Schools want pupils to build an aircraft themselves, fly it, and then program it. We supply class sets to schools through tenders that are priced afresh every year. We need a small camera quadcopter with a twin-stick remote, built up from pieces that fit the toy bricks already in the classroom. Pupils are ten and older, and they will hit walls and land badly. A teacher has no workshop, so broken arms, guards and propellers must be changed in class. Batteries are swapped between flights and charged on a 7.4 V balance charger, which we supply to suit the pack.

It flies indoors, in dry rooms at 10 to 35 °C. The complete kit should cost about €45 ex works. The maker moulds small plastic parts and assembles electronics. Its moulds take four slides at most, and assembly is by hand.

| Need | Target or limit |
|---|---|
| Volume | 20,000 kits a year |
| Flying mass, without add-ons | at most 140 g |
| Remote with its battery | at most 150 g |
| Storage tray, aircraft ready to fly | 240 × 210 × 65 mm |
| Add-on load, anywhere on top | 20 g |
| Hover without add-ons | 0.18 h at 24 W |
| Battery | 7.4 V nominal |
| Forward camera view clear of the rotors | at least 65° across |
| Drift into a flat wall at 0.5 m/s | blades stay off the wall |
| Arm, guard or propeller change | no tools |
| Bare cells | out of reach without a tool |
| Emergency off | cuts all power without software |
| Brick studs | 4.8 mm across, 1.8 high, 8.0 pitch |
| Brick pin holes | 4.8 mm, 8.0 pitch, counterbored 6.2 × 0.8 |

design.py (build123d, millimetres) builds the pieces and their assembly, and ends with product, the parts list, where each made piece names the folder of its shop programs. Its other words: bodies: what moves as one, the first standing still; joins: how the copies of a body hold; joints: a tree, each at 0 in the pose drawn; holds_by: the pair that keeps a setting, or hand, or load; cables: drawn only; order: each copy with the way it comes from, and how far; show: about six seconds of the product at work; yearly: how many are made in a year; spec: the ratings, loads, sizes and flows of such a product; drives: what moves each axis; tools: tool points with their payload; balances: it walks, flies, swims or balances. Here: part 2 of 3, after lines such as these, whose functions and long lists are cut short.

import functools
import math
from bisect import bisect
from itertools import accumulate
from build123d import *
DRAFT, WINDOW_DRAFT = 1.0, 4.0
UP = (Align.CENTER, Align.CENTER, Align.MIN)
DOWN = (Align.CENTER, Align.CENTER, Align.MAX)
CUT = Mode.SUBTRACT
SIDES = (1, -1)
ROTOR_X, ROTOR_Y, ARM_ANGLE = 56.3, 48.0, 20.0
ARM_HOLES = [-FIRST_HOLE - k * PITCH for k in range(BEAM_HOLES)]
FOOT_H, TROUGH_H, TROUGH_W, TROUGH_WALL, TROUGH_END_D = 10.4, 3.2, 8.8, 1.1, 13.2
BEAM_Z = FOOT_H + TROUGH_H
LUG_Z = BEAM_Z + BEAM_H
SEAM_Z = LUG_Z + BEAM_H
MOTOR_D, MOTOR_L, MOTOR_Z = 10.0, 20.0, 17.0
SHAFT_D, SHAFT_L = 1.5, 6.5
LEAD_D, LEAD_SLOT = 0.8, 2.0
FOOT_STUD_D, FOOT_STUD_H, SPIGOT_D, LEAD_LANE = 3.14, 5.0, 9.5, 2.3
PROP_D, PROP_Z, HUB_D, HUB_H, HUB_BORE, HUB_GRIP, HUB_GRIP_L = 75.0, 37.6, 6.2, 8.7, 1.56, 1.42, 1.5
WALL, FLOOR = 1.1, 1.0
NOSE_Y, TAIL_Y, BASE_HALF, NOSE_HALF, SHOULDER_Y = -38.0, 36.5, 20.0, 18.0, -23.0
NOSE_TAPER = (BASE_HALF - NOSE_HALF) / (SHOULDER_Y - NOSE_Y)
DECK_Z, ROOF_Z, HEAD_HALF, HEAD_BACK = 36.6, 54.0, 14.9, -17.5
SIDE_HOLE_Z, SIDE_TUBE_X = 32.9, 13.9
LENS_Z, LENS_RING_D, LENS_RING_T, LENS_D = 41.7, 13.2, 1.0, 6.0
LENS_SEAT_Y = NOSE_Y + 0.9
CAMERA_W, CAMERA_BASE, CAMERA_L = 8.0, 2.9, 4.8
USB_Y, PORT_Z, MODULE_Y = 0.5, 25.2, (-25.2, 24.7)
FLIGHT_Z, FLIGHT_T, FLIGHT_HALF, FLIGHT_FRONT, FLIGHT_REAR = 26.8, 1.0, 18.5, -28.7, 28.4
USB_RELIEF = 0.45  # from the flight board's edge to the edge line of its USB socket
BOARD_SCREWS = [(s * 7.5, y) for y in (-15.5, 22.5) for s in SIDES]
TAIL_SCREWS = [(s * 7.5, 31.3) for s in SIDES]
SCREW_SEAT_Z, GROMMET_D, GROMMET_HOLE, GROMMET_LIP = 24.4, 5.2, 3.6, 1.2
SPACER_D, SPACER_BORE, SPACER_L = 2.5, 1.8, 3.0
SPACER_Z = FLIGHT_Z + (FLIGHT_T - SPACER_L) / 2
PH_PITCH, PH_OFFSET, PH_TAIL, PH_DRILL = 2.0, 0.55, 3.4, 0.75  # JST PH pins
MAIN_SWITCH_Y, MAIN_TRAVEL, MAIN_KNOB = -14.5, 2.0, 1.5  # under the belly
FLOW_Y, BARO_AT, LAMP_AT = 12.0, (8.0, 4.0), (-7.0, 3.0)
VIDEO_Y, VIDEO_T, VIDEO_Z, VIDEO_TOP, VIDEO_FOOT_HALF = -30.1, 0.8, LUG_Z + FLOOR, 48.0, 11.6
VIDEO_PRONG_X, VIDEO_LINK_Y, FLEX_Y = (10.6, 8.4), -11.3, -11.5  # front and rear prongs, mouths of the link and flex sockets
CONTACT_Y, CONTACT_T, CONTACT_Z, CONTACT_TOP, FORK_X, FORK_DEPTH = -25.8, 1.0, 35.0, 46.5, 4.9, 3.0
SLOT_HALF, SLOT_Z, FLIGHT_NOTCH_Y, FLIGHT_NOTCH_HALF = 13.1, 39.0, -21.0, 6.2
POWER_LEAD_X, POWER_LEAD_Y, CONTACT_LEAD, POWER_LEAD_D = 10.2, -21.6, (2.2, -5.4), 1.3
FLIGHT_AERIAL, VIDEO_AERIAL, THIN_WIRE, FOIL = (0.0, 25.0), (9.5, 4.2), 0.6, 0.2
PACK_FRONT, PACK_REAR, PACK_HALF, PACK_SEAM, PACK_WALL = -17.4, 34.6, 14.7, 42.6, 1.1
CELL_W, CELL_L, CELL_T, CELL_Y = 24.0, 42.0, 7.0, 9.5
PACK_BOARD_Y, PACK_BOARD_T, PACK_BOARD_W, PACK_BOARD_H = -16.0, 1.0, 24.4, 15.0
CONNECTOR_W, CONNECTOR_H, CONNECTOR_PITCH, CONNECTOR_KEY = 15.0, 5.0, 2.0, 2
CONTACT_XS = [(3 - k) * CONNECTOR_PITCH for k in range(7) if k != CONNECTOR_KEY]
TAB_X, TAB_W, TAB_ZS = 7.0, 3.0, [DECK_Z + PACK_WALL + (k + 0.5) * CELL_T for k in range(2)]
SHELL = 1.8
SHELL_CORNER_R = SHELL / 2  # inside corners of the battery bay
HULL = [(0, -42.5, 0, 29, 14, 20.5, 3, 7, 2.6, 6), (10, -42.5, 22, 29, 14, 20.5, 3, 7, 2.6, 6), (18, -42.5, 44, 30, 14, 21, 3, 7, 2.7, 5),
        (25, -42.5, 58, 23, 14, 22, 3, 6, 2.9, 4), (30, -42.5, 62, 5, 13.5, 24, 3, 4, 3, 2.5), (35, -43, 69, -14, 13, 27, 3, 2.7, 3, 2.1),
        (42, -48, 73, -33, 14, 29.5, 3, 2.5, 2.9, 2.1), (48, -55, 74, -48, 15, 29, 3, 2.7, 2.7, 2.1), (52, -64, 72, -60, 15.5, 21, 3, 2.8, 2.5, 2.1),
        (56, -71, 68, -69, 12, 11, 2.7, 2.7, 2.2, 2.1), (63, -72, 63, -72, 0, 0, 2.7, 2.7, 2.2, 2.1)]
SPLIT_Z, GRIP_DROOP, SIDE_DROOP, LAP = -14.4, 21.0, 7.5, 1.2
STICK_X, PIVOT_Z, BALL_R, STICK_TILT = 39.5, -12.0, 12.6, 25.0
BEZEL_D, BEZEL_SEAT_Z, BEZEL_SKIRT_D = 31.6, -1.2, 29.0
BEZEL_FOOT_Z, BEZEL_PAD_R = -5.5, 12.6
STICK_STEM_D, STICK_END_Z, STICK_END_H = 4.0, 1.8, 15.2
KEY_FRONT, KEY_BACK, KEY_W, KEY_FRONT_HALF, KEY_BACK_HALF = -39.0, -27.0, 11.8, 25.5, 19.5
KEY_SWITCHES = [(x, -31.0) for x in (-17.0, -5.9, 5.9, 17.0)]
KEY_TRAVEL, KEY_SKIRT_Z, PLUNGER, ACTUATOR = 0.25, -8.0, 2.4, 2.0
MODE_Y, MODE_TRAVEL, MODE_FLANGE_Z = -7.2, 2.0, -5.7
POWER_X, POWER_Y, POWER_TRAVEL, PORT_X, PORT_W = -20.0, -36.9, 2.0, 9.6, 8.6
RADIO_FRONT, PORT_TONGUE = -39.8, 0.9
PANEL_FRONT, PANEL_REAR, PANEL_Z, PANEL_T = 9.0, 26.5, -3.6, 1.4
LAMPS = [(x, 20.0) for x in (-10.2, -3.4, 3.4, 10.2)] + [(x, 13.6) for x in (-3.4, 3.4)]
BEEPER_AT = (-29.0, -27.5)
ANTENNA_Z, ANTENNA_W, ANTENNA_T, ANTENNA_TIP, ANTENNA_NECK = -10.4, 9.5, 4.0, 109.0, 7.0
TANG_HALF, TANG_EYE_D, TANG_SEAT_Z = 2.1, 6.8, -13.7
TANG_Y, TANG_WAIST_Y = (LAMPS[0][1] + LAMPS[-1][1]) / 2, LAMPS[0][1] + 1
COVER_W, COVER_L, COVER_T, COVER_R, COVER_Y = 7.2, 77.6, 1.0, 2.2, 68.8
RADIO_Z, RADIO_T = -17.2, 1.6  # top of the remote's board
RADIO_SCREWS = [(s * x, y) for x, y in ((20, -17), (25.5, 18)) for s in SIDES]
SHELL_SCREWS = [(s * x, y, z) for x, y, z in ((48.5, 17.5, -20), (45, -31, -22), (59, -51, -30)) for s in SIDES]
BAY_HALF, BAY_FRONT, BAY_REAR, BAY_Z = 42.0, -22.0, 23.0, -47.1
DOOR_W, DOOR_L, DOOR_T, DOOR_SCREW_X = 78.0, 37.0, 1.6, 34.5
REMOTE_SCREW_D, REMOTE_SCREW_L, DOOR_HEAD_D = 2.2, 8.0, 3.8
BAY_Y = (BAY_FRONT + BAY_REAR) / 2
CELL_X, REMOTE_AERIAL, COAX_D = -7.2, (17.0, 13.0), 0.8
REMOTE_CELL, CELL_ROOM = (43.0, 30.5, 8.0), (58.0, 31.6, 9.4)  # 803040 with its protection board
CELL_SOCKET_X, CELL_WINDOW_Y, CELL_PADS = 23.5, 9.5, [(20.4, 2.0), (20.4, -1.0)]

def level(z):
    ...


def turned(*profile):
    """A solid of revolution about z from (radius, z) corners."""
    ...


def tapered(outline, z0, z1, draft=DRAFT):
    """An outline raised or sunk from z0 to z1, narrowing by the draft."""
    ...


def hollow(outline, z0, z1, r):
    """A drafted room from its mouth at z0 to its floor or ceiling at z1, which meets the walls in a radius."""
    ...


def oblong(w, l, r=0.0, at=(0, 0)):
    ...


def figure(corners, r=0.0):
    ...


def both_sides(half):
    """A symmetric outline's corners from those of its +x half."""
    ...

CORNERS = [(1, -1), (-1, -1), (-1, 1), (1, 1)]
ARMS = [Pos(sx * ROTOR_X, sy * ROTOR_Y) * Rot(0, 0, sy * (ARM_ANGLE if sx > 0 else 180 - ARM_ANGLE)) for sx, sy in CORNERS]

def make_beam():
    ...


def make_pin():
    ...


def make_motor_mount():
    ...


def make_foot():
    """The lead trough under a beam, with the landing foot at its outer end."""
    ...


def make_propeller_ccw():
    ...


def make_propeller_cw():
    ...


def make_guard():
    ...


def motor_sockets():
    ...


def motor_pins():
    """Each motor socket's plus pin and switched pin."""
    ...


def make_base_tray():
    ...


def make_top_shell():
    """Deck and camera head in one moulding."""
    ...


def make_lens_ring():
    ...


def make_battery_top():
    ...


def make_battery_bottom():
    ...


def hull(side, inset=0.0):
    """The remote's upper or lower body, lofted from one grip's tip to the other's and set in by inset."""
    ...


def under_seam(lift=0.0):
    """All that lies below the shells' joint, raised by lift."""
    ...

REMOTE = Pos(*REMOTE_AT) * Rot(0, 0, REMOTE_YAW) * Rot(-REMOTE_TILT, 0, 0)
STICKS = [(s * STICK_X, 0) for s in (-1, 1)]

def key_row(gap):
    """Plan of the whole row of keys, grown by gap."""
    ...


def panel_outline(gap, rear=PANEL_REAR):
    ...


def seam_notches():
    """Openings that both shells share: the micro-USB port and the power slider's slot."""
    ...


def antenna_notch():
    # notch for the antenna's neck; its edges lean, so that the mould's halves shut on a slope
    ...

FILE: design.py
def make_remote_top():
    with BuildPart() as skin:
        add(hull(1))
        with Locations(STICKS):
            add(turned((0, -13), (21.6, -13), (18.0, -4), (16.6, BEZEL_SEAT_Z + 0.1), (0, BEZEL_SEAT_Z + 0.1)))
    with BuildPart() as room:
        add(hull(1, SHELL))
        with Locations(STICKS):
            add(turned((0, -22), (17.4, -22), (17.0, -7), (15.4, BEZEL_SEAT_Z - SHELL), (0, BEZEL_SEAT_Z - SHELL)))
        # backing of the lamp panel's recess and of the mode lever's dish
        add(tapered(panel_outline(2.8, PANEL_REAR + 8), 2, PANEL_Z - SHELL), mode=CUT)
        with Locations((0, MODE_Y)):
            add(turned((0, -4.2), (6.2, -4.2), (9.0, -1.5), (0, -1.5)), mode=CUT)
    # bosses for the shell screws, the board and the antenna's tang
    tang_post = (0, TANG_Y, TANG_SEAT_Z + SHELL)
    posts = SHELL_SCREWS + [(x, y, RADIO_Z) for x, y in RADIO_SCREWS] + [tang_post]
    with BuildPart() as bosses:
        add([turned((0, z), (2.2, z), (2.5, 1), (0, 1)).moved(Pos(x, y)) for x, y, z in posts])
    with BuildPart() as openings:
        for x, y, z in posts:
            roof = PANEL_Z - 1.3 if (x, y, z) == tang_post else hull(1).find_intersection_points(Axis((x, y, 5), (0, 0, -1)))[0][0].Z - 2.6
            add(turned((0, z), (1.2, z), (0.9, z + 0.5), (0.9 - 0.01 * (roof - z), roof), (0, roof)).moved(Pos(x, y)))
        with Locations(STICKS):
            add(turned((0, -5), (BEZEL_SKIRT_D / 2, -5), (BEZEL_SKIRT_D / 2, BEZEL_SEAT_Z), (BEZEL_D / 2 + 0.1, BEZEL_SEAT_Z), (BEZEL_D / 2 + 0.5, 1), (0, 1)))
        with Locations((0, MODE_Y)):
            add(turned((0, -2.5), (5.2, -2.5), (7.2, 0), (0, 0)))
        add(tapered(panel_outline(1.5, PANEL_REAR + 8), 0.5, PANEL_Z, 18))
        with BuildSketch(level(-10)):
            add(key_row(0.25))
            with Locations((0, MODE_Y)):
                SlotCenterToCenter(2 * MODE_TRAVEL, 5.4)
            with Locations(LAMPS):
                Circle(1.3)
            with Locations(BEEPER_AT):
                Circle(0.8)
        extrude(amount=11)
        add([antenna_notch(), seam_notches()])
    with BuildPart() as shell:
        add(skin.part)
        add([under_seam(), hull(1, 0.85) & under_seam(LAP)], mode=CUT)
        add(room.part, mode=CUT)
        add(hull(1, 0.85) & bosses.part)
        add(openings.part, mode=CUT)
    return shell.part


def bay_block(inset, floor):
    with BuildPart() as block:
        add(tapered(oblong(2 * (BAY_HALF + 0.4 - inset), BAY_REAR - BAY_FRONT + 0.8 - 2 * inset, 4.5 - inset, (0, BAY_Y)), -24, floor))
        fillet(block.edges().group_by(Axis.Z)[0], SHELL_CORNER_R if inset else 2)
    return block.part


def door_screws():
    return [(s * DOOR_SCREW_X, BAY_Y) for s in SIDES]


def port_relief():
    # room in the wall and its lip for the tongue of the board that brings the USB socket out to the plug
    width = PORT_W + 6
    with BuildPart() as relief:
        add(tapered(oblong(width, 4, at=(PORT_X, RADIO_FRONT - PORT_TONGUE + 1.7)), SPLIT_Z + 1, RADIO_Z - RADIO_T - 0.3))
        with Locations((PORT_X, HULL[0][1], SPLIT_Z + 0.02)):
            Box(width, 8, 3, align=UP)
    return relief.part


def make_remote_bottom():
    seat = BAY_Z + DOOR_T
    # the cell's compartment, rounded at its root and its roof, and the door's bosses
    with BuildPart() as compartment:
        add(hollow(oblong(CELL_ROOM[0] + 2 * SHELL, CELL_ROOM[1] + 2 * SHELL, 2.8, (0, BAY_Y)), seat, seat + CELL_ROOM[2] + SHELL, 2))
        add(tapered(oblong(DOOR_W, DOOR_L + 4, at=(0, BAY_Y)), seat, seat + SHELL, 0))
        fillet(compartment.faces().filter_by(Plane.XY).sort_by(Axis.Z)[1].inner_wires().edges(), SHELL_CORNER_R)
        with Locations(door_screws()):
            add(turned((0, seat), (2.35, seat), (2.2, seat + 8.7), (0, seat + 8.7)))
    with BuildPart() as room:
        add([hull(-1, SHELL), bay_block(SHELL, seat + SHELL)])
        add(compartment.part, mode=CUT)
    # screw wells, each with a cup that takes the top shell's boss
    with BuildPart() as wells:
        add([turned((0, -62), (4.6, -62), (3.8, z + 1), (2.45, z + 1), (2.3, z), (0, z)).moved(Pos(x, y)) for x, y, z in SHELL_SCREWS])
    with BuildPart() as openings:
        add([turned((0, -62), (3.0, -62), (2.3, z - SHELL), (1.2, z - SHELL), (1.2, z + 1), (0, z + 1)).moved(Pos(x, y)) for x, y, z in SHELL_SCREWS])
        add(tapered(oblong(DOOR_W + 0.3, DOOR_L + 0.3, 3.15, (0, BAY_Y)), BAY_Z, seat, 0))
        add(hollow(oblong(*CELL_ROOM[:2], 1.2, (0, BAY_Y)), seat, seat + CELL_ROOM[2], SHELL_CORNER_R))
        # stops for the cell, two ribs that pinch the socket of the board's lead, and the window through which that lead comes
        for s in SIDES:
            add(tapered(oblong(1.2, 10, at=(CELL_X + REMOTE_CELL[0] / 2 + 1.2, BAY_Y + s * 11.5)), seat + CELL_ROOM[2], seat + 2), mode=CUT)
            add(tapered(oblong(1.1, 4, at=(CELL_SOCKET_X + s * 2.76, BAY_Y - 3)), seat + CELL_ROOM[2], seat + CELL_ROOM[2] - 3, 0.6), mode=CUT)
        with Locations((CELL_SOCKET_X, BAY_Y + CELL_WINDOW_Y, seat + CELL_ROOM[2])):
            Box(7, 8, SHELL + 1, align=UP)
        with Locations([(x, y, seat) for x, y in door_screws()]):
            add(turned((0, 0), (0.9, 0), (0.82, 7.2), (0, 7.2)))
        with Locations((0, HULL[0][3], SPLIT_Z + 0.02)):
            Box(ANTENNA_NECK + 4.4, 8, 3, align=UP)
        add(port_relief())
        add(seam_notches())
    # the bay meets the belly in a radius
    with BuildPart() as belly:
        add(hull(-1))
        add(bay_block(0, BAY_Z))
        fillet(belly.edges(Select.NEW), SHELL_CORNER_R)
    with BuildPart() as shell:
        add([belly.part & under_seam(), hull(-1, 0.95) & under_seam(LAP - 0.15)])
        add(room.part, mode=CUT)
        add(hull(-1, 0.95) & wells.part)
        add(openings.part, mode=CUT)
    return shell.part


def make_battery_door():
    with BuildPart() as door:
        add(tapered(oblong(DOOR_W, DOOR_L, 3), 0, DOOR_T))
        # countersunk screw holes and a notch for a fingernail
        with Locations([(s * DOOR_SCREW_X, 0) for s in SIDES]):
            add(turned((0, 0), (DOOR_HEAD_D / 2, 0), (1.2, DOOR_HEAD_D / 2 - 1.2), (1.2, DOOR_T), (0, DOOR_T)), mode=CUT)
        with Locations((0, -DOOR_L / 2)):
            Cylinder(2.5, DOOR_T, align=UP, mode=CUT)
    return door.part


def make_stick_bezel():
    r, skirt = BEZEL_D / 2, BEZEL_SKIRT_D / 2 - 0.08
    with BuildPart() as bezel:
        add(turned((r, BEZEL_SEAT_Z), (r - 0.25, -0.1), (r - 1.7, -0.1), (11.0, -3.9), (10.7, -4.4), (11.5, BEZEL_FOOT_Z), (12.2, -4.8), (skirt - 0.3, -3.2), (skirt, -2.9), (skirt, BEZEL_SEAT_Z)))
        # pad for the gate, under the dish
        with Locations((BEZEL_PAD_R, 0)):
            add(turned((0, BEZEL_FOOT_Z), (0.8, BEZEL_FOOT_Z), (0.85, -3.4), (0, -3.4)))
    return bezel.part


def lever_section(clear=0.0):
    """The stick unit's lever: 3 round with two flats."""
    with BuildSketch() as section:
        Circle(1.5 + clear)
        Rectangle(4, 2.2 + 2 * clear, mode=Mode.INTERSECT)
    return section.sketch


def make_stick_ball():
    """About the stick's pivot."""
    rim = BALL_R * math.cos(math.radians(79))
    with BuildPart() as ball:
        with BuildSketch(Plane.XZ):
            Circle(BALL_R + 0.25)
            with Locations((0, rim)):
                Rectangle(20, 20, align=(Align.MIN, Align.MIN), mode=Mode.INTERSECT)
        revolve(axis=Axis.Z)
        Box(6.4, 40, 40, mode=Mode.INTERSECT)
        with BuildSketch(Plane.XZ):
            Circle(BALL_R)
            with Locations((0, rim)):
                Rectangle(20, 20, align=(Align.MIN, Align.MIN), mode=Mode.INTERSECT)
        revolve(axis=Axis.Z)
        Sphere(BALL_R - 1.0, rotation=(0, 0, 45), mode=CUT)
        neck = STICK_END_Z - PIVOT_Z
        add(turned((0, 6), (2.5, 6), (2.6, BALL_R - 0.9), (2.6, BALL_R + 0.1), (2.4, neck), (0, neck)))
        # the corners of an eight-sided stem bite into the stick end
        with BuildSketch(level(neck)):
            RegularPolygon(STICK_STEM_D / 2 + 0.045, 8)
        extrude(amount=7, taper=0.65)
        chamfer(ball.edges().group_by(Axis.Z)[-1], 0.3)
        add(tapered(lever_section(0.015), 6, 12, 0.55), mode=CUT)
    return ball.part


def make_stick_end():
    crown = STICK_END_H - 3.0
    with BuildPart() as end:
        add(turned((STICK_STEM_D / 2 + 0.2, 0), (2.9, 0), (3.7, crown - 0.8), (3.9, crown), (3.55, STICK_END_H), (2.55, STICK_END_H), (1.6, crown + 0.4), (0, crown + 0.4),
                   (0, crown - 1.4), (1.6, crown - 1.4), (STICK_STEM_D / 2 - 0.08, 7.2), (STICK_STEM_D / 2, 0.3)))
        # flutes down the grip, and the crown's teeth
        with PolarLocations(0, 12):
            add(turned((0, 0), (0.5, 0), (0.45, crown - 1), (0, crown - 1)).moved(Pos(3.2, 0, -0.05) * Rot(0, 4.2, 0)), mode=CUT)
        with BuildPart(mode=Mode.PRIVATE) as notch:
            with BuildSketch(Plane.YZ.offset(1)):
                Polygon((-0.3, crown + 0.8), (0.3, crown + 0.8), (1.0, STICK_END_H + 0.1), (-1.0, STICK_END_H + 0.1), align=None)
            extrude(amount=4)
        with PolarLocations(0, 6):
            add(notch.part, mode=CUT)
    return end.part


def key_cap(x0, x1, switch):
    """One clear key between x0 and x1, with a square socket for its switch's plunger."""
    socket_z, wall = RADIO_Z + 5.3, 1.1

    def block(inset):
        with BuildPart() as solid:
            with BuildSketch(level(KEY_SKIRT_Z)):
                add(key_row(0))
                with Locations(((x0 + x1) / 2, KEY_BACK)):
                    Rectangle(x1 - x0 - 0.3, 40, mode=Mode.INTERSECT)
                if inset:
                    offset(amount=-inset)
            extrude(amount=9, taper=DRAFT)
            split(bisect_by=Plane(Pos(0, KEY_BACK, -0.2 - 1.05 * inset) * Rot(17, 0, 0)), keep=Keep.BOTTOM)
            if not inset:
                chamfer(solid.faces().sort_by(Axis.Z)[-1].edges(), 0.6)
        return solid.part

    with BuildPart() as web:
        add(tapered(oblong(PLUNGER + 2.4, 8, 0.5, (switch[0], switch[1] + 2.8 - PLUNGER / 2)), 0, KEY_SKIRT_Z, 0.6))
        add(block(wall / 2), mode=Mode.INTERSECT)
    with BuildPart() as key:
        add(block(0))
        add(block(wall), mode=CUT)
        add([web.part, tapered(oblong(PLUNGER + 2.2, PLUNGER + 2.2, 0.5, switch), KEY_SKIRT_Z, socket_z, 0.6)])
        # a rib under the shell keeps the key captive
        add(tapered(oblong(2.4, 2.0, at=(x0 + 4, KEY_BACK + 0.1)), KEY_SKIRT_Z, -3.2))
        with Locations((*switch, socket_z)):
            Box(PLUNGER - 0.05, PLUNGER - 0.05, 2, align=UP, mode=CUT)
            add(turned((0, 0), (0.95, 0), (0.8, 9), (0, 9)), mode=CUT)
    return key.part.moved(Pos(-switch[0], -switch[1], 0))


def make_key_middle():
    with BuildPart() as key:
        add(key_cap(0, KEY_W, KEY_SWITCHES[2]))
    return key.part


def make_key_right():
    with BuildPart() as key:
        add(key_cap(KEY_W, KEY_FRONT_HALF + 2, KEY_SWITCHES[3]))
    return key.part


def make_key_left():
    with BuildPart() as key:
        add(make_key_right().mirror(Plane.YZ))
    return key.part


def make_lamp_panel():
    with BuildPart() as panel:
        add(tapered(panel_outline(0), PANEL_Z, PANEL_Z + PANEL_T, 0))
        with Locations([(x, y, PANEL_Z + PANEL_T) for x, y in LAMPS]):
            Box(3.4, 3.0, 0.3, align=DOWN, mode=CUT)
        # light pipes
        with Locations(LAMPS):
            add(turned((0, RADIO_Z + 2.2), (1.0, RADIO_Z + 2.2), (1.2, PANEL_Z), (0, PANEL_Z)))
    return panel.part


def make_mode_lever():
    foot = RADIO_Z + 7.0
    with BuildPart() as lever:
        # a flange under the shell keeps it captive
        add(turned((0, foot), (2.4, foot), (2.5, MODE_FLANGE_Z), (4, MODE_FLANGE_Z), (3.95, MODE_FLANGE_Z + 1.1), (2.5, MODE_FLANGE_Z + 1.1), (2.3, 4.8), (1.9, 5.3), (0.9, 5.3), (0.8, -1.0), (0, -1.0)))
        with Locations((0, 0, foot)):
            add(tapered(oblong(ACTUATOR, ACTUATOR), 0, 4, 0.6), mode=CUT)
            add(turned((0, 0), (0.85, 0), (0.75, 7.6), (0, 7.6)), mode=CUT)
    return lever.part


def make_power_slider():
    """Its +z points out of the remote."""
    with BuildPart() as slider:
        add(tapered(oblong(6.6, 4.3, 0.5), 0, 5.7))
        # a flange behind the slot keeps it captive
        add(tapered(oblong(12, 4.4, 0.5), 0, 1.05))
        with Locations((0, 0, 5.7)), GridLocations(2.1, 0, 3, 1):
            add(tapered(oblong(1.2, 3.6), 0, 0.5, 15))
        Box(ACTUATOR - 0.02, ACTUATOR - 0.02, 3, align=UP, mode=CUT)
    return slider.part


def make_antenna_sleeve():
    wall_y, low, high = HULL[0][3], SPLIT_Z + 0.05, ANTENNA_Z + ANTENNA_T / 2 - 0.05
    with BuildPart() as sleeve:
        with BuildSketch(level(ANTENNA_Z - ANTENNA_T / 2)) as plan:
            Polygon(*both_sides([(ANTENNA_W / 2 + 0.3, wall_y + 0.3), (ANTENNA_W / 2, ANTENNA_TIP)]), align=None)
            fillet(plan.vertices().group_by(Axis.Y)[-1], 3.5)
        extrude(amount=ANTENNA_T)
        fillet([e for e in sleeve.edges().group_by(Axis.Z)[-1] if e.center().Y > wall_y + 2], 2.2)
        # neck and flange, clamped between the shells
        add(tapered(oblong(ANTENNA_NECK, 4, at=(0, wall_y - 1.2)), low, high, WINDOW_DRAFT))
        add(tapered(oblong(ANTENNA_NECK + 4, 1.5, at=(0, wall_y - 3.0)), low, high))
        # tang, with an eye that cups the top shell's boss and is screwed to it
        add(tapered(figure(both_sides([(TANG_HALF, TANG_Y), (TANG_HALF, TANG_WAIST_Y), (ANTENNA_NECK / 2, wall_y - 3.0)])), low, high))
        with Locations((0, TANG_Y)):
            add(turned((0, low), (TANG_EYE_D / 2, low), (TANG_EYE_D / 2 - 0.1, high), (0, high)))
            add(turned((0, low), (2.35, low), (2.3, TANG_SEAT_Z), (1.2, TANG_SEAT_Z), (1.2, TANG_SEAT_Z + SHELL), (2.3, TANG_SEAT_Z + SHELL),
                       (2.38, high - 0.5), (2.7, high), (0, high)), mode=CUT)
        # channel for the aerial, and the rebate of the cover that shuts it
        add(tapered(oblong(COVER_W - 1.6, COVER_L - 2, COVER_R - 0.8, (0, COVER_Y)), ANTENNA_Z - ANTENNA_T / 2, ANTENNA_Z + 0.5, 4), mode=CUT)
        add(tapered(oblong(COVER_W + 0.2, COVER_L + 0.2, COVER_R + 0.1, (0, COVER_Y)), ANTENNA_Z - ANTENNA_T / 2, ANTENNA_Z - ANTENNA_T / 2 + COVER_T), mode=CUT)
        add(tapered(oblong(2.2, 2 * (wall_y - TANG_WAIST_Y), at=(0, wall_y)), SPLIT_Z, ANTENNA_Z + 0.5), mode=CUT)
    return sleeve.part


def make_antenna_cover():
    with BuildPart() as cover:
        extrude(oblong(COVER_W, COVER_L, COVER_R), amount=COVER_T)
    return cover.part



def flight_outline():
    corners = both_sides([(FLIGHT_NOTCH_HALF, FLIGHT_NOTCH_Y), (FLIGHT_NOTCH_HALF, FLIGHT_FRONT), (FLIGHT_HALF - NOSE_TAPER * (SHOULDER_Y - FLIGHT_FRONT), FLIGHT_FRONT),
                          (FLIGHT_HALF, SHOULDER_Y), (FLIGHT_HALF, FLIGHT_REAR)])
    # the edge steps back at the micro-USB socket, so that the flange round its mouth hangs free
    relief = [(FLIGHT_HALF - dx, USB_Y + dy) for dx, dy in ((0, -6), (USB_RELIEF, -4.8), (USB_RELIEF, 4.8), (0, 6))]
    return [*corners[:4], *relief, *corners[4:]]


def video_outline():
    """The video board's own x is across, its y is up from the lens axis."""
    return both_sides([(x, z - LENS_Z) for x, z in ((VIDEO_FOOT_HALF, VIDEO_Z), (VIDEO_FOOT_HALF, SEAM_Z + 0.3), (SLOT_HALF, SEAM_Z + 2), (SLOT_HALF, VIDEO_TOP))])


def contact_outline():
    return both_sides([(SLOT_HALF, CONTACT_Z - PACK_SEAM), (SLOT_HALF, CONTACT_TOP - PACK_SEAM)])


def pack_board_outline():
    low = DECK_Z + PACK_WALL + 0.1 - PACK_SEAM
    return both_sides([(PACK_BOARD_W / 2, low), (PACK_BOARD_W / 2, low + PACK_BOARD_H)])


def radio_outline():
    tongue = [(PORT_X + dx, RADIO_FRONT - dy) for dx, dy in ((-6.6, 0), (-4.6, PORT_TONGUE), (4.6, PORT_TONGUE), (6.6, 0))]
    return [*both_sides([(28, RADIO_FRONT), (36, -33), (38, -24), (51, -13), (51, 10), (42, 12), (42, 23)]), *tongue]


def bare_board(corners, thickness, holes=(), hole_d=0.0):
    with BuildPart() as board:
        extrude(figure(corners, 0.8), amount=thickness)
        if holes:
            with Locations(list(holes)):
                Cylinder(hole_d / 2, thickness, align=UP, mode=CUT)
    return board.part


def make_flight_board():
    with BuildPart() as board:
        add(bare_board(flight_outline(), FLIGHT_T, BOARD_SCREWS, GROMMET_HOLE))
        with Locations([pin for pair in motor_pins() for pin in pair]):
            Cylinder(PH_DRILL / 2, FLIGHT_T, align=UP, mode=CUT)
    return board.part


def make_video_board():
    return bare_board(video_outline(), VIDEO_T)


def make_contact_board():
    return bare_board(contact_outline(), CONTACT_T)


def make_pack_board():
    return bare_board(pack_board_outline(), PACK_BOARD_T)


def make_remote_board():
    return bare_board(radio_outline(), RADIO_T, RADIO_SCREWS, 2.5)


# The cell pads are squeezed by 25 and 30 per cent; the barometer's foam only covers its port against the wash
PADS = {"barometer": (6.0, 6.0, 4.0), "pack": (20.0, 36.0, 1.6), "remote": (34.0, 26.0, 2.0)}


def pad(kind):
    width, length, thick = PADS[kind]
    with BuildPart() as foam:
        extrude(oblong(width, length, 1), amount=thick)
    return foam.part


def make_barometer_foam():
    return pad("barometer")


def make_pack_pad():
    return pad("pack")


def make_remote_pad():
    return pad("remote")


def make_motor_can():
    """Coreless 1020 motor: can, end cap and the fixed magnet inside the winding."""
    r, shaft = MOTOR_D / 2, SHAFT_D / 2 + 0.02
    with BuildPart() as can:
        add(turned((0, 0), (r - 0.3, 0), (r, 0.3), (r, MOTOR_L - 0.5), (r - 0.5, MOTOR_L), (shaft, MOTOR_L), (shaft, 5.2), (3.6, 5.2), (3.6, MOTOR_L - 1), (r - 0.5, MOTOR_L - 1), (r - 0.5, 3), (shaft, 3), (shaft, 1), (0, 1)))
        with Locations((0, 0, MOTOR_L)), PolarLocations(3, 4, 45):
            Cylinder(0.6, 0.6, align=DOWN, mode=CUT)
    return can.part


def make_motor_rotor():
    shaft, tip = SHAFT_D / 2, MOTOR_L + SHAFT_L
    with BuildPart() as rotor:
        add(turned((0, 1.05), (shaft, 1.05), (shaft, 3.6), (4.3, 3.6), (4.3, MOTOR_L - 1.5), (3.8, MOTOR_L - 1.5), (3.8, 4.8), (shaft, 4.8), (shaft, tip - 0.2), (shaft - 0.2, tip), (0, tip)))
    return rotor.part


def tapping_screw(d, length):
    head_r, head_h = 0.945 * d, 0.83 * d
    with BuildPart() as screw:
        add(turned((0, -length), (0.09 * d, -length), (d / 2, 0.8 * d - length), (d / 2, 0), (head_r, 0), (head_r, 0.58 * head_h), (0.65 * d, head_h), (0, head_h)))
        with Locations((0, 0, head_h)), PolarLocations(0, 2, 0, 180):
            Box(d, 0.22 * d, head_h / 2, align=DOWN, mode=CUT)
    return screw.part


def make_base_screw():
    return tapping_screw(1.7, 10)


def make_remote_screw():
    return tapping_screw(REMOTE_SCREW_D, REMOTE_SCREW_L)


def make_door_screw():
    r, head = REMOTE_SCREW_D / 2, DOOR_HEAD_D / 2
    with BuildPart() as screw:
        add(turned((0, -REMOTE_SCREW_L), (0.2, -REMOTE_SCREW_L), (r, 1.8 - REMOTE_SCREW_L), (r, r - head), (head, 0), (0, 0)))
        with PolarLocations(0, 2, 0, 180):
            Box(2, 0.45, 0.7, align=DOWN, mode=CUT)
    return screw.part


def make_spacer():
    with BuildPart() as spacer:
        Cylinder(SPACER_D / 2, SPACER_L, align=UP)
        Cylinder(SPACER_BORE / 2, SPACER_L, align=UP, mode=CUT)
    return spacer.part


def make_grommet():
    r, groove, top = GROMMET_D / 2, GROMMET_HOLE / 2, FLIGHT_T + GROMMET_LIP
    with BuildPart() as grommet:
        add(turned((SPACER_D / 2, -GROMMET_LIP), (r, -GROMMET_LIP), (r, 0), (groove, 0), (groove, FLIGHT_T), (r, FLIGHT_T), (r, top), (SPACER_D / 2, top)))
    return grommet.part


def make_camera_module():
    """Sensor and lens holder; its +z looks forward from the video board's face."""
    with BuildPart() as camera:
        Box(CAMERA_W, CAMERA_W, CAMERA_BASE, align=UP)
        with Locations((0, 0, 1)):
            Cylinder(LENS_D / 2, CAMERA_BASE, align=UP, mode=CUT)
    return camera.part


def make_camera_lens():
    with BuildPart() as lens:
        add(turned((0, 1.2), (LENS_D / 2, 1.2), (LENS_D / 2, CAMERA_L + 0.2), (2.2, CAMERA_L + 0.2), (1.4, CAMERA_L - 0.2), (0, CAMERA_L + 0.1)))
    return lens.part


def make_flow_sensor():
    with BuildPart() as sensor:
        Box(6, 6, 2.3, align=UP)
        Cylinder(2.2, 4.2, align=UP)
    return sensor.part


def make_cell():
    with BuildPart() as cell:
        Box(CELL_W, CELL_L, CELL_T, align=UP)
        fillet(cell.edges().filter_by(Axis.Y), 1.5)
    return cell.part


def make_remote_cell():
    with BuildPart() as cell:
        Box(*REMOTE_CELL, align=UP)
        fillet(cell.edges().filter_by(Axis.X), 1.5)
    return cell.part


def make_lead_socket():
    """JST PH two-way socket housing with its key slot."""
    with BuildPart() as socket:
        Box(4.5, 5.9, 6, align=UP)
        with Locations((0, 0, 1.5)):
            Box(3.5, 4.9, 4.5, align=UP, mode=CUT)
        with Locations((2, 0, 2)):
            Box(1, 1.2, 4, align=UP, mode=CUT)
    return socket.part


def make_motor_socket():
    with BuildPart() as socket:
        add(make_lead_socket())
        with Locations([(PH_OFFSET, s * PH_PITCH / 2) for s in SIDES]):
            Box(0.5, 0.5, PH_TAIL, align=DOWN)
    return socket.part


def make_lead_plug():
    with BuildPart() as plug:
        with Locations((0, 0, 1.5)):
            Box(3.52, 4.92, 4.5, align=UP)
        with Locations((0, 0, 6)):
            Box(4.5, 5.8, 2, align=UP)
        with Locations((1.95, 0, 2.5)):
            Box(0.5, 1.0, 3.5, align=UP)
    return plug.part


def make_link_socket():
    """JST SH four-way side-entry socket; its mouth is at y = 0 and its slot lies off centre."""
    with BuildPart() as socket:
        Box(6, 4.25, 2.9, align=(Align.CENTER, Align.MIN, Align.MIN))
        with Locations((0, 0, 0.7)):
            Box(5, 3, 1.8, align=(Align.CENTER, Align.MIN, Align.MIN), mode=CUT)
    return socket.part


def make_link_plug():
    with BuildPart() as plug:
        with Locations((0, 0, 0.7)):
            Box(5.02, 3, 1.8, align=(Align.CENTER, Align.MIN, Align.MIN))
        with Locations((0, 0, 0.2)):
            Box(5, 2, 2.7, align=(Align.CENTER, Align.MAX, Align.MIN))
    return plug.part


def connector_blades(length):
    """Six contact blades and the thicker key, from z = 0."""
    with BuildPart() as blades:
        with Locations([(x, 0) for x in CONTACT_XS]):
            Box(0.6, 3, length, align=UP)
        with Locations(((3 - CONNECTOR_KEY) * CONNECTOR_PITCH, 0)):
            Box(1.2, 3.6, length, align=UP)
    return blades.part


def make_battery_header():
    with BuildPart() as header:
        Box(CONNECTOR_W, CONNECTOR_H, 2, align=UP)
        add(connector_blades(6.7))
    return header.part


def make_battery_socket():
    with BuildPart() as socket:
        Box(CONNECTOR_W, CONNECTOR_H, 7, align=UP)
        with Locations((0, 0, 2)):
            add(connector_blades(5), mode=CUT)
    return socket.part


def make_main_switch():
    with BuildPart() as switch:
        Box(3.5, 8.5, 3.5, align=UP)
        with Locations((0, 0, 1.5)):
            Box(MAIN_KNOB + 0.1, MAIN_KNOB + MAIN_TRAVEL, 2, align=UP, mode=CUT)
    return switch.part


def make_main_actuator():
    with BuildPart() as actuator:
        with Locations((0, -MAIN_TRAVEL / 2, 1.55)):
            Box(MAIN_KNOB, MAIN_KNOB, 5.95, align=UP)
    return actuator.part


def make_stick_unit():
    """Two-axis stick with a potentiometer on two flanks; about its pivot."""
    base = RADIO_Z - PIVOT_Z
    with BuildPart() as unit:
        with Locations((0, 0, base)):
            Box(13, 13, 3.6 - base, align=UP)
        with Locations((0, 0, base)), PolarLocations(7.9, 2, 0, 180):
            Box(2.8, 9, 3.4 - base, align=UP)
        Sphere(3.05, mode=CUT)
        add(turned((0, 0.5), (2.5, 0.5), (5.8, 3.6), (0, 3.6)), mode=CUT)
    return unit.part


def make_stick_lever():
    with BuildPart() as lever:
        Sphere(3)
        extrude(lever_section(), amount=12)
    return lever.part


def make_key_switch():
    """6 x 6 tactile switch."""
    with BuildPart() as switch:
        Box(6, 6, 3.4, align=UP)
        with Locations((0, 0, 1)):
            Cylinder(1.8, 2.4, align=UP, mode=CUT)
    return switch.part


def make_key_plunger():
    with BuildPart() as plunger:
        with Locations((0, 0, 1 + KEY_TRAVEL)):
            Cylinder(1.75, 3.5, align=UP)
            Box(PLUNGER, PLUNGER, 6.3 - KEY_TRAVEL, align=UP)
    return plunger.part


def make_mode_switch():
    with BuildPart() as switch:
        Box(13, 4.4, 4.7, align=UP)
        with Locations((0, 0, 2)):
            Box(ACTUATOR + 2 * MODE_TRAVEL, ACTUATOR + 0.1, 2.7, align=UP, mode=CUT)
    return switch.part


def make_mode_actuator():
    with BuildPart() as actuator:
        with Locations((0, 0, 2.05)):
            Box(ACTUATOR, ACTUATOR, 8.95, align=UP)
    return actuator.part


def make_power_switch():
    with BuildPart() as switch:
        Box(8.6, 4.4, 4.7, align=UP)
        with Locations((0, -1.2, 2.4)):
            Box(ACTUATOR + POWER_TRAVEL, 3, ACTUATOR + 0.1, mode=CUT)
    return switch.part


def make_power_actuator():
    with BuildPart() as actuator:
        with Locations((-POWER_TRAVEL / 2, -2.5, 2.4)):
            Box(ACTUATOR, 5.7, ACTUATOR)
    return actuator.part


# ---------------------------------------------------------------- assembly

def spot(place, *at):
    return [round(v, 3) for v in (place * Pos(*at)).position]


def way(place, *along):
    return [round(v, 4) for v in (place * Pos(*along)).position - place.position]


def copies(name, count):
    return [f"{name}-{k + 1}" for k in range(count)]


PROP_ANGLES = (51, 90, 81, 115)
FLIGHT = Pos(0, 0, FLIGHT_Z)
UNDER_FLIGHT = FLIGHT * Rot(0, 180, 0)
VIDEO = Pos(0, VIDEO_Y, LENS_Z) * Rot(90, 0, 0)
CONTACT = Pos(0, CONTACT_Y, PACK_SEAM) * Rot(90, 0, 0)
PACK = Pos(0, PACK_BOARD_Y + PACK_BOARD_T, PACK_SEAM) * Rot(90, 0, 0)
RADIO = REMOTE * Pos(0, 0, RADIO_Z)
MOTOR_PLUGS = [Pos(x, y, FLIGHT_Z) * Rot(0, 180, 0) for x, y in motor_sockets()]
CELL_PLUG_Z = BAY_Z + DOOR_T + CELL_ROOM[2] - 2.95
CELL_PLUG = REMOTE * Pos(CELL_SOCKET_X, BAY_Y, CELL_PLUG_Z) * Rot(90, 0, 0)
MAIN = UNDER_FLIGHT * Pos(0, MAIN_SWITCH_Y)
LINK_Y = FLIGHT_NOTCH_Y + 0.9
LINKS = [FLIGHT * Pos(0, LINK_Y, FLIGHT_T), VIDEO * Rot(0, 180, 0) * Pos(0, VIDEO_LINK_Y)]
PIVOTS = [REMOTE * Pos(x, y, PIVOT_Z) for x, y in STICKS]
KEYS = [REMOTE * Pos(x, y, 0) for x, y in KEY_SWITCHES]
MODE, POWER = RADIO * Pos(0, MODE_Y), RADIO * Pos(POWER_X + POWER_TRAVEL / 2, POWER_Y)
FLIP = Rot(180, 0, 0)

if __name__ == "__main__":
    beam, pin, mount, foot, guard = make_beam(), make_pin(), make_motor_mount(), make_foot(), make_guard()
    can, rotor, prop_cw, prop_ccw = make_motor_can(), make_motor_rotor(), make_propeller_cw(), make_propeller_ccw()
    base_screw, remote_screw, grommet, cell = make_base_screw(), make_remote_screw(), make_grommet(), make_cell()
    socket, plug, key_switch, plunger, key = make_motor_socket(), make_lead_plug(), make_key_switch(), make_key_plunger(), make_key_middle()
    unit, lever, ball, end, bezel = make_stick_unit(), make_stick_lever(), make_stick_ball(), make_stick_end(), make_stick_bezel()
    link_socket, link_plug, spacer, door_screw = make_link_socket(), make_link_plug(), make_spacer(), make_door_screw()
    props = [Pos(sx * ROTOR_X, sy * ROTOR_Y, PROP_Z) * Rot(0, 0, angle) for (sx, sy), angle in zip(CORNERS, PROP_ANGLES)]
    assembly = Compound(children=[
        Location() * make_base_tray(),  # Base tray-1

        Location() * make_top_shell(),  # Top shell-1
        FLIGHT * make_flight_board(),  # Flight board-1
        *[FLIGHT * Pos(x, y) * grommet for x, y in BOARD_SCREWS],  # Grommet
        *[Pos(x, y, SPACER_Z) * spacer for x, y in BOARD_SCREWS],  # Spacer
        *[Pos(x, y, SCREW_SEAT_Z) * FLIP * base_screw for x, y in BOARD_SCREWS + TAIL_SCREWS],  # Base screw
        UNDER_FLIGHT * Pos(0, FLOW_Y) * make_flow_sensor(),  # Flow sensor-1
        Pos(*BARO_AT, LUG_Z + FLOOR) * make_barometer_foam(),  # Barometer foam-1
        *[place * socket for place in MOTOR_PLUGS],  # Motor socket
        *[place * plug for place in MOTOR_PLUGS],  # Motor plug
        MAIN * make_main_switch(),  # Main switch-1
        MAIN * make_main_actuator(),  # Main actuator-1
        VIDEO * make_video_board(),  # Video board-1
        *[place * link_socket for place in LINKS],  # Link socket
        *[place * link_plug for place in LINKS],  # Link plug
        VIDEO * Pos(0, 0, VIDEO_T) * make_camera_module(),  # Camera module-1
        VIDEO * Pos(0, 0, VIDEO_T) * make_camera_lens(),  # Camera lens-1
        Pos(0, LENS_SEAT_Y, LENS_Z) * Rot(90, 0, 0) * make_lens_ring(),  # Lens ring-1
        CONTACT * make_contact_board(),  # Contact board-1
        CONTACT * FLIP * make_battery_header(),  # Battery header-1
        Location() * make_battery_bottom(),  # Battery bottom-1
        Location() * make_battery_top(),  # Battery top-1
        *[Pos(0, CELL_Y, DECK_Z + PACK_WALL + k * CELL_T) * cell for k in range(2)],  # Cell
        Pos(0, CELL_Y, DECK_Z + PACK_WALL + 2 * CELL_T) * make_pack_pad(),  # Pack pad-1
        PACK * make_pack_board(),  # Pack board-1
        PACK * Pos(0, 0, PACK_BOARD_T) * make_battery_socket(),  # Battery socket-1
        *[arm * Pos(ARM_HOLES[2], 0, BEAM_Z) * beam for arm in ARMS],  # Beam
        *[arm * Pos(ARM_HOLES[k], 0, LUG_Z) * pin for arm in ARMS for k in (0, 1, 3, 4)],  # Friction pin
        *[arm * mount for arm in ARMS],  # Motor mount
        *[arm * foot for arm in ARMS],  # Foot
        *[arm * Pos(0, 0, MOTOR_Z) * can for arm in ARMS[0::2]],  # Motor can
        *[arm * Pos(0, 0, MOTOR_Z) * rotor for arm in ARMS[0::2]],  # Motor rotor
        *[arm * Pos(0, 0, MOTOR_Z) * can for arm in ARMS[1::2]],  # Motor can CCW
        *[arm * Pos(0, 0, MOTOR_Z) * rotor for arm in ARMS[1::2]],  # Motor rotor CCW
        *[place * prop_cw for place in props[0::2]],  # Propeller CW
        *[place * prop_ccw for place in props[1::2]],  # Propeller CCW
        *[Rot(0, 0, angle) * guard for angle in (0, 180)],  # Guard
        REMOTE * make_remote_top(),  # Remote top-1
        REMOTE * make_remote_bottom(),  # Remote bottom-1
        RADIO * Pos(0, 0, -RADIO_T) * make_remote_board(),  # Remote board-1
        *[RADIO * Pos(x, y, -RADIO_T) * FLIP * remote_screw for x, y in RADIO_SCREWS],  # Remote screw
        *[REMOTE * Pos(x, y, z - SHELL) * FLIP * remote_screw for x, y, z in SHELL_SCREWS],  # Remote screw
        REMOTE * Pos(0, TANG_Y, TANG_SEAT_Z) * FLIP * remote_screw,  # Remote screw-11
        *[REMOTE * Pos(x, y, BAY_Z) * FLIP * door_screw for x, y in door_screws()],  # Door screw
        REMOTE * Pos(0, BAY_Y, BAY_Z) * make_battery_door(),  # Battery door-1
        REMOTE * Pos(CELL_X, BAY_Y, BAY_Z + DOOR_T) * make_remote_cell(),  # Remote cell-1
        REMOTE * Pos(CELL_X, BAY_Y, BAY_Z + DOOR_T + CELL_ROOM[2] - PADS["remote"][2]) * make_remote_pad(),  # Remote pad-1
        CELL_PLUG * make_lead_socket(),  # Cell socket-1
        CELL_PLUG * plug,  # Cell plug-1
        *[REMOTE * Pos(x, y) * bezel for x, y in STICKS],  # Stick bezel
        *[pivot * unit for pivot in PIVOTS],  # Stick unit
        *[pivot * lever for pivot in PIVOTS],  # Stick lever
        *[pivot * ball for pivot in PIVOTS],  # Stick ball
        *[REMOTE * Pos(x, y, STICK_END_Z) * end for x, y in STICKS],  # Stick end
        *[place * Pos(0, 0, RADIO_Z) * key_switch for place in KEYS],  # Key switch
        *[place * Pos(0, 0, RADIO_Z) * plunger for place in KEYS],  # Key plunger
        KEYS[0] * make_key_left(),  # Key left-1
        *[place * key for place in KEYS[1:3]],  # Key middle
        KEYS[3] * make_key_right(),  # Key right-1
        MODE * make_mode_switch(),  # Mode switch-1
        MODE * make_mode_actuator(),  # Mode actuator-1
        REMOTE * Pos(0, MODE_Y) * make_mode_lever(),  # Mode lever-1
        POWER * make_power_switch(),  # Power switch-1
        POWER * make_power_actuator(),  # Power actuator-1
        POWER * Pos(-POWER_TRAVEL / 2, -2.35, 2.4) * Rot(90, 0, 0) * make_power_slider(),  # Power slider-1
        REMOTE * make_lamp_panel(),  # Lamp panel-1
        REMOTE * make_antenna_sleeve(),  # Antenna sleeve-1
        REMOTE * Pos(0, COVER_Y, ANTENNA_Z - ANTENNA_T / 2) * make_antenna_cover(),  # Antenna cover-1
    ])

WHITE, GREY, BLACK = "white plastic", "#a9b0b3 plastic", "black plastic"
ARM_NAMES = ("front left", "front right", "rear right", "rear left")
PROPELLERS = ("Propeller CW-1", "Propeller CCW-1", "Propeller CW-2", "Propeller CCW-2")
KEY_CAPS = ("Key left-1", "Key middle-1", "Key middle-2", "Key right-1")
CANS, ROTORS = ([f"Motor {part}{hand}-{n}" for n in (1, 2) for hand in ("", " CCW")] for part in ("can", "rotor"))
MOTOR_CW = "coreless brushed DC motor 1020 CW, 7.4 V, 1.8 A peak, 1.5 mm shaft; clockwise from the shaft end with red on plus"
MOTOR_CCW = "coreless brushed DC motor 1020 CCW, 7.4 V, 1.8 A peak, 1.5 mm shaft; anticlockwise from the shaft end with white on plus"
MAIN_SWITCH = "slide switch SPDT, surface mount, 4 mm knob, two detents, 0.3 A"
STICK = "two-axis thumb stick with 10k potentiometers and centring springs"
TACT = "tactile switch 6 x 6 x 7.3, square plunger, spring return"
MODE_SWITCH, POWER_SWITCH = "slide switch SS-13D07, three detents", "slide switch SK-12D07, right-angle, two detents, 0.5 A"
Z_UP, Z_DOWN, R_UP, R_DOWN = [0, 0, 1], [0, 0, -1], way(REMOTE, 0, 0, 1), way(REMOTE, 0, 0, -1)


def made(name, material, finish):
    return name, {"folder": name.lower().replace(" ", "_"), "material": material, "finish": finish}


def bought(name, what, finish, material, grams, **more):
    return name, {"bought": what, "finish": finish, "material": material, "grams": grams, **more}


def thread(male, d, pitch, z0, z1):
    return [{"male": male, "d": d, "pitch": pitch, "from": [0, 0, z0], "to": [0, 0, z1]}]


def put(names, side=None, travel=30):
    names = [names] if isinstance(names, str) else list(names)
    return {"put": names, "from": side, "travel": travel} if side else {"put": names}


def arm_steps(k):
    n, pins = k + 1, copies("Friction pin", 16)[4 * k:4 * k + 4]
    return {"group": f"arm {n}", "steps": [
        put(f"Beam-{n}"), put(pins, Z_UP, 12), put(f"Motor mount-{n}", Z_UP, 20),
        put([CANS[k], ROTORS[k]], Z_UP, 20), put(f"Foot-{n}", Z_DOWN, 15)]}


REMOTE_BOARD_STEPS = [
    put("Remote board-1"),
    *(put([f"Stick unit-{k}", f"Stick lever-{k}"], R_UP, 10) for k in (1, 2)),
    *(put([f"Key switch-{k}", f"Key plunger-{k}"], R_UP, 10) for k in range(1, 5)),
    *(put([f"{name} switch-1", f"{name} actuator-1"], R_UP, 10) for name in ("Mode", "Power")),
    put(["Mode lever-1", *copies("Stick ball", 2)], R_UP, 15),
    *(put(cap, R_UP, 15) for cap in KEY_CAPS), put("Power slider-1", way(REMOTE, 0, -1, 0), 10)]
REMOTE_STEPS = [
    put("Remote top-1"), put([*copies("Stick bezel", 2), "Lamp panel-1"], R_UP, 20), put("@antenna", R_DOWN, 15), put("Remote screw-11", R_DOWN, 15),
    put("@remote electronics", R_DOWN, 45), put(copies("Remote screw", 4), R_DOWN, 15),
    put("Remote bottom-1", R_DOWN, 45), put(copies("Remote screw", 10)[4:], R_DOWN, 40), put(copies("Stick end", 2), R_UP, 20),
    put(["@cell connector", "Remote pad-1"], R_DOWN, 15), put("Remote cell-1", R_DOWN, 15), put("Battery door-1", R_DOWN, 10), put(copies("Door screw", 2), R_DOWN, 12)]


def motor_leads(k):
    """Both leads of a motor: out of its end cap, past the stud, through the peg's slot and up into the plug under the base.
    The coloured lead is on the plus pin of every socket; the motor's hand sets the way that it turns."""
    arm, (sx, sy) = ARMS[k], CORNERS[k]
    run_z, inward = FOOT_H + TROUGH_WALL + 0.7, way(arm, -1, 0, 0)
    colours = ("red", "black") if k % 2 == 0 else ("white", "black")
    for lane, colour, (x, y) in zip((sx, -sx), colours, motor_pins()[k]):
        side, shift = lane * 0.45, lane * sx * sy * 0.45
        yield cable(LEAD_D, f"{colour} plastic", (spot(arm, 1.5, lane * 1.8, MOTOR_Z), Z_DOWN), (spot(arm, -2.5, lane * 1.9, run_z), inward),
                    (spot(arm, ARM_HOLES[0], lane * LEAD_LANE, run_z), inward), (spot(arm, ARM_HOLES[2] + 4, side, run_z), inward),
                    (spot(arm, ARM_HOLES[-1] - 4.6, side, run_z), inward), ((sx * (8.5 - shift), sy * 25, run_z + 1), (0, -sy, 0)),
                    ((x - sx * (1 + shift), y + sy * 5, run_z + 1.5), (sx * 0.3, -sy, 0.15)), ((x, y, FLIGHT_Z - 8), Z_UP))


def cable(d, finish, *through):
    return {"d": d, "finish": finish, "through": [["frame", list(at), list(along)] for at, along in through]}


def inner_cables():
    # battery leads, video link, camera flex, cell tabs and the aircraft's two aerials
    fore, aft, right = (0, -1, 0), (0, 1, 0), (-1, 0, 0)
    lead_z, bend = PACK_SEAM + CONTACT_LEAD[1], POWER_LEAD_Y - CONTACT_Y
    for s, colour in zip(SIDES, ("red", "black")):
        yield cable(POWER_LEAD_D, f"{colour} rubber", ((s * CONTACT_LEAD[0], CONTACT_Y, lead_z), aft), ((s * (CONTACT_LEAD[0] + POWER_LEAD_X) / 2, POWER_LEAD_Y, lead_z), (s, 0, 0)),
                    ((s * POWER_LEAD_X, POWER_LEAD_Y, lead_z - bend), Z_DOWN), ((s * POWER_LEAD_X, POWER_LEAD_Y, FLIGHT_Z + FLIGHT_T), Z_DOWN))
    # the link hangs in a loop in the flight board's notch
    for k, colour in enumerate(("red", "yellow", "green", "black")):
        start, end = spot(LINKS[1], 1.5 - k, -2, 1.6), spot(LINKS[0], k - 1.5, -2, 1.6)
        (x, y, _), r = start, (end[1] - start[1]) / 3
        yield cable(THIN_WIRE, f"{colour} plastic", (start, Z_DOWN), ((x, y, VIDEO_Z + 0.8 + r), Z_DOWN), ((x, y + r, VIDEO_Z + 0.8), aft),
                    ((x, y + 2 * r, VIDEO_Z + 0.8 + r), Z_UP), ((x, y + 2 * r, end[2] - r), Z_UP), (end, aft))
    # the camera's stock flex is 13 long: 4.4 lie in its socket, and the rest bows forward
    yield cable(FOIL, "orange plastic", *((spot(VIDEO, 0, y, VIDEO_T + lift), Z_DOWN) for y, lift in ((-CAMERA_W / 2, 0.3), ((FLEX_Y - CAMERA_W / 2) / 2, 2.4), (FLEX_Y, 0.9), (FLEX_Y - 4.4, 0.9))))
    for s in SIDES:
        for z in TAB_ZS:
            yield cable(FOIL, "copper", ((s * TAB_X, CELL_Y - CELL_L / 2, z), fore), ((s * TAB_X, PACK_BOARD_Y + PACK_BOARD_T, z), fore))
    x, y = FLIGHT_AERIAL
    yield cable(THIN_WIRE, WHITE, ((x, y, FLIGHT_Z + FLIGHT_T), Z_UP), ((x, y - 5, SIDE_HOLE_Z), fore), ((x, y - 28, SIDE_HOLE_Z), fore))
    # the video aerial rises clear of both boards and runs under the head's roof
    r, top = 2.0, ROOF_Z - WALL - 0.6
    x, y, z = VIDEO_AERIAL[0], VIDEO_Y + r, LENS_Z + VIDEO_AERIAL[1]
    yield cable(THIN_WIRE, WHITE, ((x, VIDEO_Y, z), aft), ((x, y, z + r), Z_UP), ((x, y, top - r), Z_UP), ((x - r, y, top), right), ((r - x, y, top), right),
                ((-x, y + r, top), aft), ((-x, y + r + 4, top), aft))


def remote_cables():
    # the cell's leads, the board's supply lead with a loop that lets its socket out of the compartment, and the aerial
    def run(d, finish, *through):
        return cable(d, finish, *((spot(REMOTE, *at), way(REMOTE, *along)) for at, along in through))

    fore, aft, left, right = (0, -1, 0), (0, 1, 0), (-1, 0, 0), (1, 0, 0)
    cell_end, x, window, board = CELL_X + REMOTE_CELL[0] / 2, CELL_SOCKET_X, BAY_Y + CELL_WINDOW_Y, RADIO_Z - RADIO_T
    for s, colour, (pad_x, pad_y) in zip(SIDES, ("red", "black"), CELL_PADS):
        z, lane, loop = CELL_PLUG_Z + s * PH_PITCH / 2, x - 5.6, board - 9 + s
        yield run(LEAD_D, f"{colour} plastic", ((cell_end, BAY_Y, z), right), ((lane, BAY_Y - 3.6, z), fore), ((lane, BAY_Y - 10, z), fore),
                  (((lane + x) / 2, BAY_Y - 12.8, z), right), ((x, BAY_Y - 10, z), aft), ((x, BAY_Y - 8, z), aft))
        yield run(LEAD_D, f"{colour} plastic", ((x, BAY_Y, z), aft), ((x, window - 4, z), aft), ((x, window - s, CELL_PLUG_Z + 4), Z_UP), ((x, window - s, loop - 4), Z_UP),
                  ((x - 4, window - s, loop), left), ((x - 18, window - s, loop), left), ((x - 23, (window - s + pad_y) / 2, loop), fore), ((x - 18, pad_y, loop), right),
                  ((pad_x - 4, pad_y, loop), right), ((pad_x, pad_y, loop + 4), Z_UP), ((pad_x, pad_y, board), Z_UP))
    # a sleeve dipole on a coaxial lead with a U.FL plug, which passes behind the light pipes and rises into the tang from below
    (x, y), z, lane, low = REMOTE_AERIAL, ANTENNA_Z - 0.25, LAMPS[0][1] + 1.7, SPLIT_Z - 1
    yield run(COAX_D, "grey plastic", ((x, y, RADIO_Z + 1.6), right), ((x + 4, y + 4, RADIO_Z + 3), aft), ((x - 1, lane, low), left), ((3.2, lane, low), left),
              ((0, lane + 3.2, low + 0.9), (0, 1, 0.6)), ((0, HULL[0][3] + 2, z), aft), ((0, ANTENNA_TIP - 5, z), aft))


product = {
    "name": "Brick-built teaching quadcopter with remote",
    "yearly": 20000,
    "balances": True,
    "pieces": dict([
        made("Base tray", "ABS", WHITE), made("Top shell", "ABS", WHITE), made("Lens ring", "ABS", BLACK),
        made("Battery top", "ABS", GREY), made("Battery bottom", "ABS", GREY),
        made("Beam", "ABS", GREY), made("Motor mount", "PC-ABS", GREY), made("Foot", "ABS", GREY), made("Guard", "PA6", GREY),
        made("Friction pin", "acetal (POM)", BLACK), made("Propeller CW", "PA6", "clear"), made("Propeller CCW", "PA6", "clear"),
        *(made(f"{name} board", "FR4", "#1d6b3a plastic") for name in ("Flight", "Video", "Contact", "Pack", "Remote")),
        *(made(name, "foam", "black foam") for name in ("Barometer foam", "Pack pad", "Remote pad")),
        *(made(name, "ABS", BLACK) for name in ("Remote top", "Remote bottom", "Battery door", "Stick bezel", "Stick end", "Antenna sleeve", "Antenna cover")),
        made("Stick ball", "acetal (POM)", BLACK),
        *(made(name, "PC", "clear") for name in ("Key left", "Key middle", "Key right", "Mode lever", "Power slider", "Lamp panel")),
        bought("Motor can", MOTOR_CW, "chrome", "steel", 5.7), bought("Motor rotor", MOTOR_CW, "steel", "steel", 1.3),
        bought("Motor can CCW", MOTOR_CCW, "chrome", "steel", 5.7), bought("Motor rotor CCW", MOTOR_CCW, "steel", "steel", 1.3),
        bought("Main switch", MAIN_SWITCH, "steel", "steel", 0.25), bought("Main actuator", MAIN_SWITCH, BLACK, "PA6", 0.03),
        ("Base screw", {"bought": "TAPPING 1.7x10"}), ("Remote screw", {"bought": "TAPPING 2.2x8"}),
        bought("Door screw", "countersunk tapping screw 2.2 x 8, cross recess", "zinc steel", "steel", 0.2, threads=thread(True, REMOTE_SCREW_D, -0.8, -0.8, -REMOTE_SCREW_L)),
        bought("Spacer", "spacer sleeve 2.5 x 1.8 x 3", "brass", "brass", 0.06),
        bought("Grommet", "silicone damping grommet for a 3.6 mm hole in a 1 mm board", "blue rubber", "silicone", 0.05),
        bought("Flow sensor", "optical-flow sensor PMW3901MB-TXQT with lens LN03-ZSZ, 2.0 V core, 3.3 V signals", BLACK, "plastic", 0.3),
        bought("Camera module", "camera module 8 MP, JPEG output, with M6 lens holder and 24-way flex, 21 mm overall", BLACK, "plastic", 0.35, threads=thread(False, LENS_D, 0.25, 1, CAMERA_BASE)),
        bought("Camera lens", "lens M6 x 0.25, 88 degrees", "#3a2a2a plastic", "plastic", 0.15, threads=thread(True, LENS_D, 0.25, 1.2, CAMERA_L - 1)),
        bought("Cell", "lithium polymer pouch cell 702442, 3.7 V 600 mAh 20C, 3 mm tabs 14 apart", "aluminium", "lithium polymer", 15),
        bought("Remote cell", "lithium polymer cell 803040, 3.7 V 1000 mAh, with protection circuit and thermistor", "aluminium", "lithium polymer", 20),
        bought("Motor socket", "JST PH socket B2B-PH-K, 2 A", WHITE, "PA6", 0.12), bought("Cell socket", "in-line PH 2.0 socket on a 75 mm two-core lead, keyed, 2 A", WHITE, "PA6", 0.12),
        *(bought(name, "JST PH plug PHR-2, keyed, 2 A", WHITE, "PA6", 0.1) for name in ("Motor plug", "Cell plug")),
        bought("Link socket", "JST SH socket SM04B-SRSS-TB, 1 A", WHITE, "PA6", 0.08), bought("Link plug", "JST SH plug SHR-04V-S, keyed, 1 A", WHITE, "PA6", 0.04),
        bought("Battery header", "blade battery connector plug, 6 ways, 2 mm pitch, keyed, surface mount, 6 A a blade, 5000 matings", BLACK, "PBT", 0.6),
        bought("Battery socket", "blade battery connector socket, 6 ways, 2 mm pitch, keyed, surface mount, 6 A a contact, 5000 matings", BLACK, "PBT", 0.8),
        bought("Stick unit", STICK, "steel", "steel", 4), bought("Stick lever", STICK, "steel", "zinc", 0.8),
        bought("Key switch", TACT, BLACK, "PBT", 0.2), bought("Key plunger", TACT, WHITE, "PBT", 0.05),
        bought("Mode switch", MODE_SWITCH, "steel", "steel", 0.6), bought("Mode actuator", MODE_SWITCH, BLACK, "PA6", 0.05),
        bought("Power switch", POWER_SWITCH, "steel", "steel", 0.4), bought("Power actuator", POWER_SWITCH, BLACK, "PA6", 0.05)]),
    "bodies": {
        "frame": ["Base tray-1"],
        **{f"{name} rotor": [ROTORS[k], PROPELLERS[k]] for k, name in enumerate(ARM_NAMES)},
        **{f"{name} stick": [f"Stick {part}-{k + 1}" for part in ("lever", "ball", "end")] for k, name in enumerate(("left", "right"))},
        **{f"key {k + 1}": [f"Key plunger-{k + 1}", cap] for k, cap in enumerate(KEY_CAPS)},
        "mode lever": ["Mode actuator-1", "Mode lever-1"], "power slider": ["Power actuator-1", "Power slider-1"], "main knob": ["Main actuator-1"]},
    # Crush ribs and flats are drawn with 0.04 to 0.1 of interference, which needs tools as close as toy bricks have (0.02); they aren't drawn flattened
    "joins": [
        *([f"Friction pin-{4 * k + j + 1}", other, "snap"] for k in range(4) for j in range(4) for other in (f"Beam-{k + 1}", f"Motor mount-{k + 1}" if j < 2 else "Base tray-1")),
        *([CANS[k], f"Motor mount-{k + 1}", "press"] for k in range(4)),
        *([f"Motor plug-{k}", f"Motor socket-{k}", "press"] for k in range(1, 5)),
        *([f"Foot-{k + 1}", f"Friction pin-{4 * k + 1}", "press"] for k in range(4)),
        *([f"Foot-{k}", f"Beam-{k}", "snap"] for k in range(1, 5)),
        *([PROPELLERS[k], ROTORS[k], "press"] for k in range(4)),
        *([f"Guard-{1 if sx > 0 else 2}", f"Motor mount-{k + 1}", "snap"] for k, (sx, _) in enumerate(CORNERS)),
        *([name, "Flight board-1", "solder"] for name in [*copies("Motor socket", 4), "Flow sensor-1", "Link socket-1", "Main switch-1"]),
        ["Link socket-2", "Video board-1", "solder"], *([f"Link plug-{k}", f"Link socket-{k}", "press"] for k in (1, 2)),
        ["Battery header-1", "Contact board-1", "solder"], ["Battery socket-1", "Pack board-1", "solder"],
        # the pads, the cells and the camera are stuck with adhesive tape
        ["Barometer foam-1", "Base tray-1", "glue"], ["Camera module-1", "Video board-1", "glue"], ["Remote pad-1", "Remote bottom-1", "glue"],
        ["Cell-1", "Battery bottom-1", "glue"], ["Cell-2", "Cell-1", "glue"], ["Pack pad-1", "Cell-2", "glue"],
        # an ultrasonic weld, drawn without the ridge that melts
        ["Battery top-1", "Battery bottom-1", "weld"],
        ["Battery bottom-1", "Top shell-1", "snap"],
        *([name, "Remote board-1", "solder"] for name in [*copies("Stick unit", 2), *copies("Key switch", 4), "Mode switch-1", "Power switch-1"]),
        *([f"Stick {a}-{k}", f"Stick {b}-{k}", "press"] for k in (1, 2) for a, b in (("ball", "lever"), ("end", "ball"))),
        *([name, "Remote top-1", "glue"] for name in copies("Stick bezel", 2)),
        *([cap, f"Key plunger-{k + 1}", "press"] for k, cap in enumerate(KEY_CAPS)),
        ["Mode lever-1", "Mode actuator-1", "press"], ["Power slider-1", "Power actuator-1", "press"], ["Cell plug-1", "Cell socket-1", "press"],
        ["Cell socket-1", "Remote bottom-1", "press"], ["Antenna cover-1", "Antenna sleeve-1", "glue"], ["Lamp panel-1", "Remote top-1", "glue"], ["Lens ring-1", "Top shell-1", "glue"]],
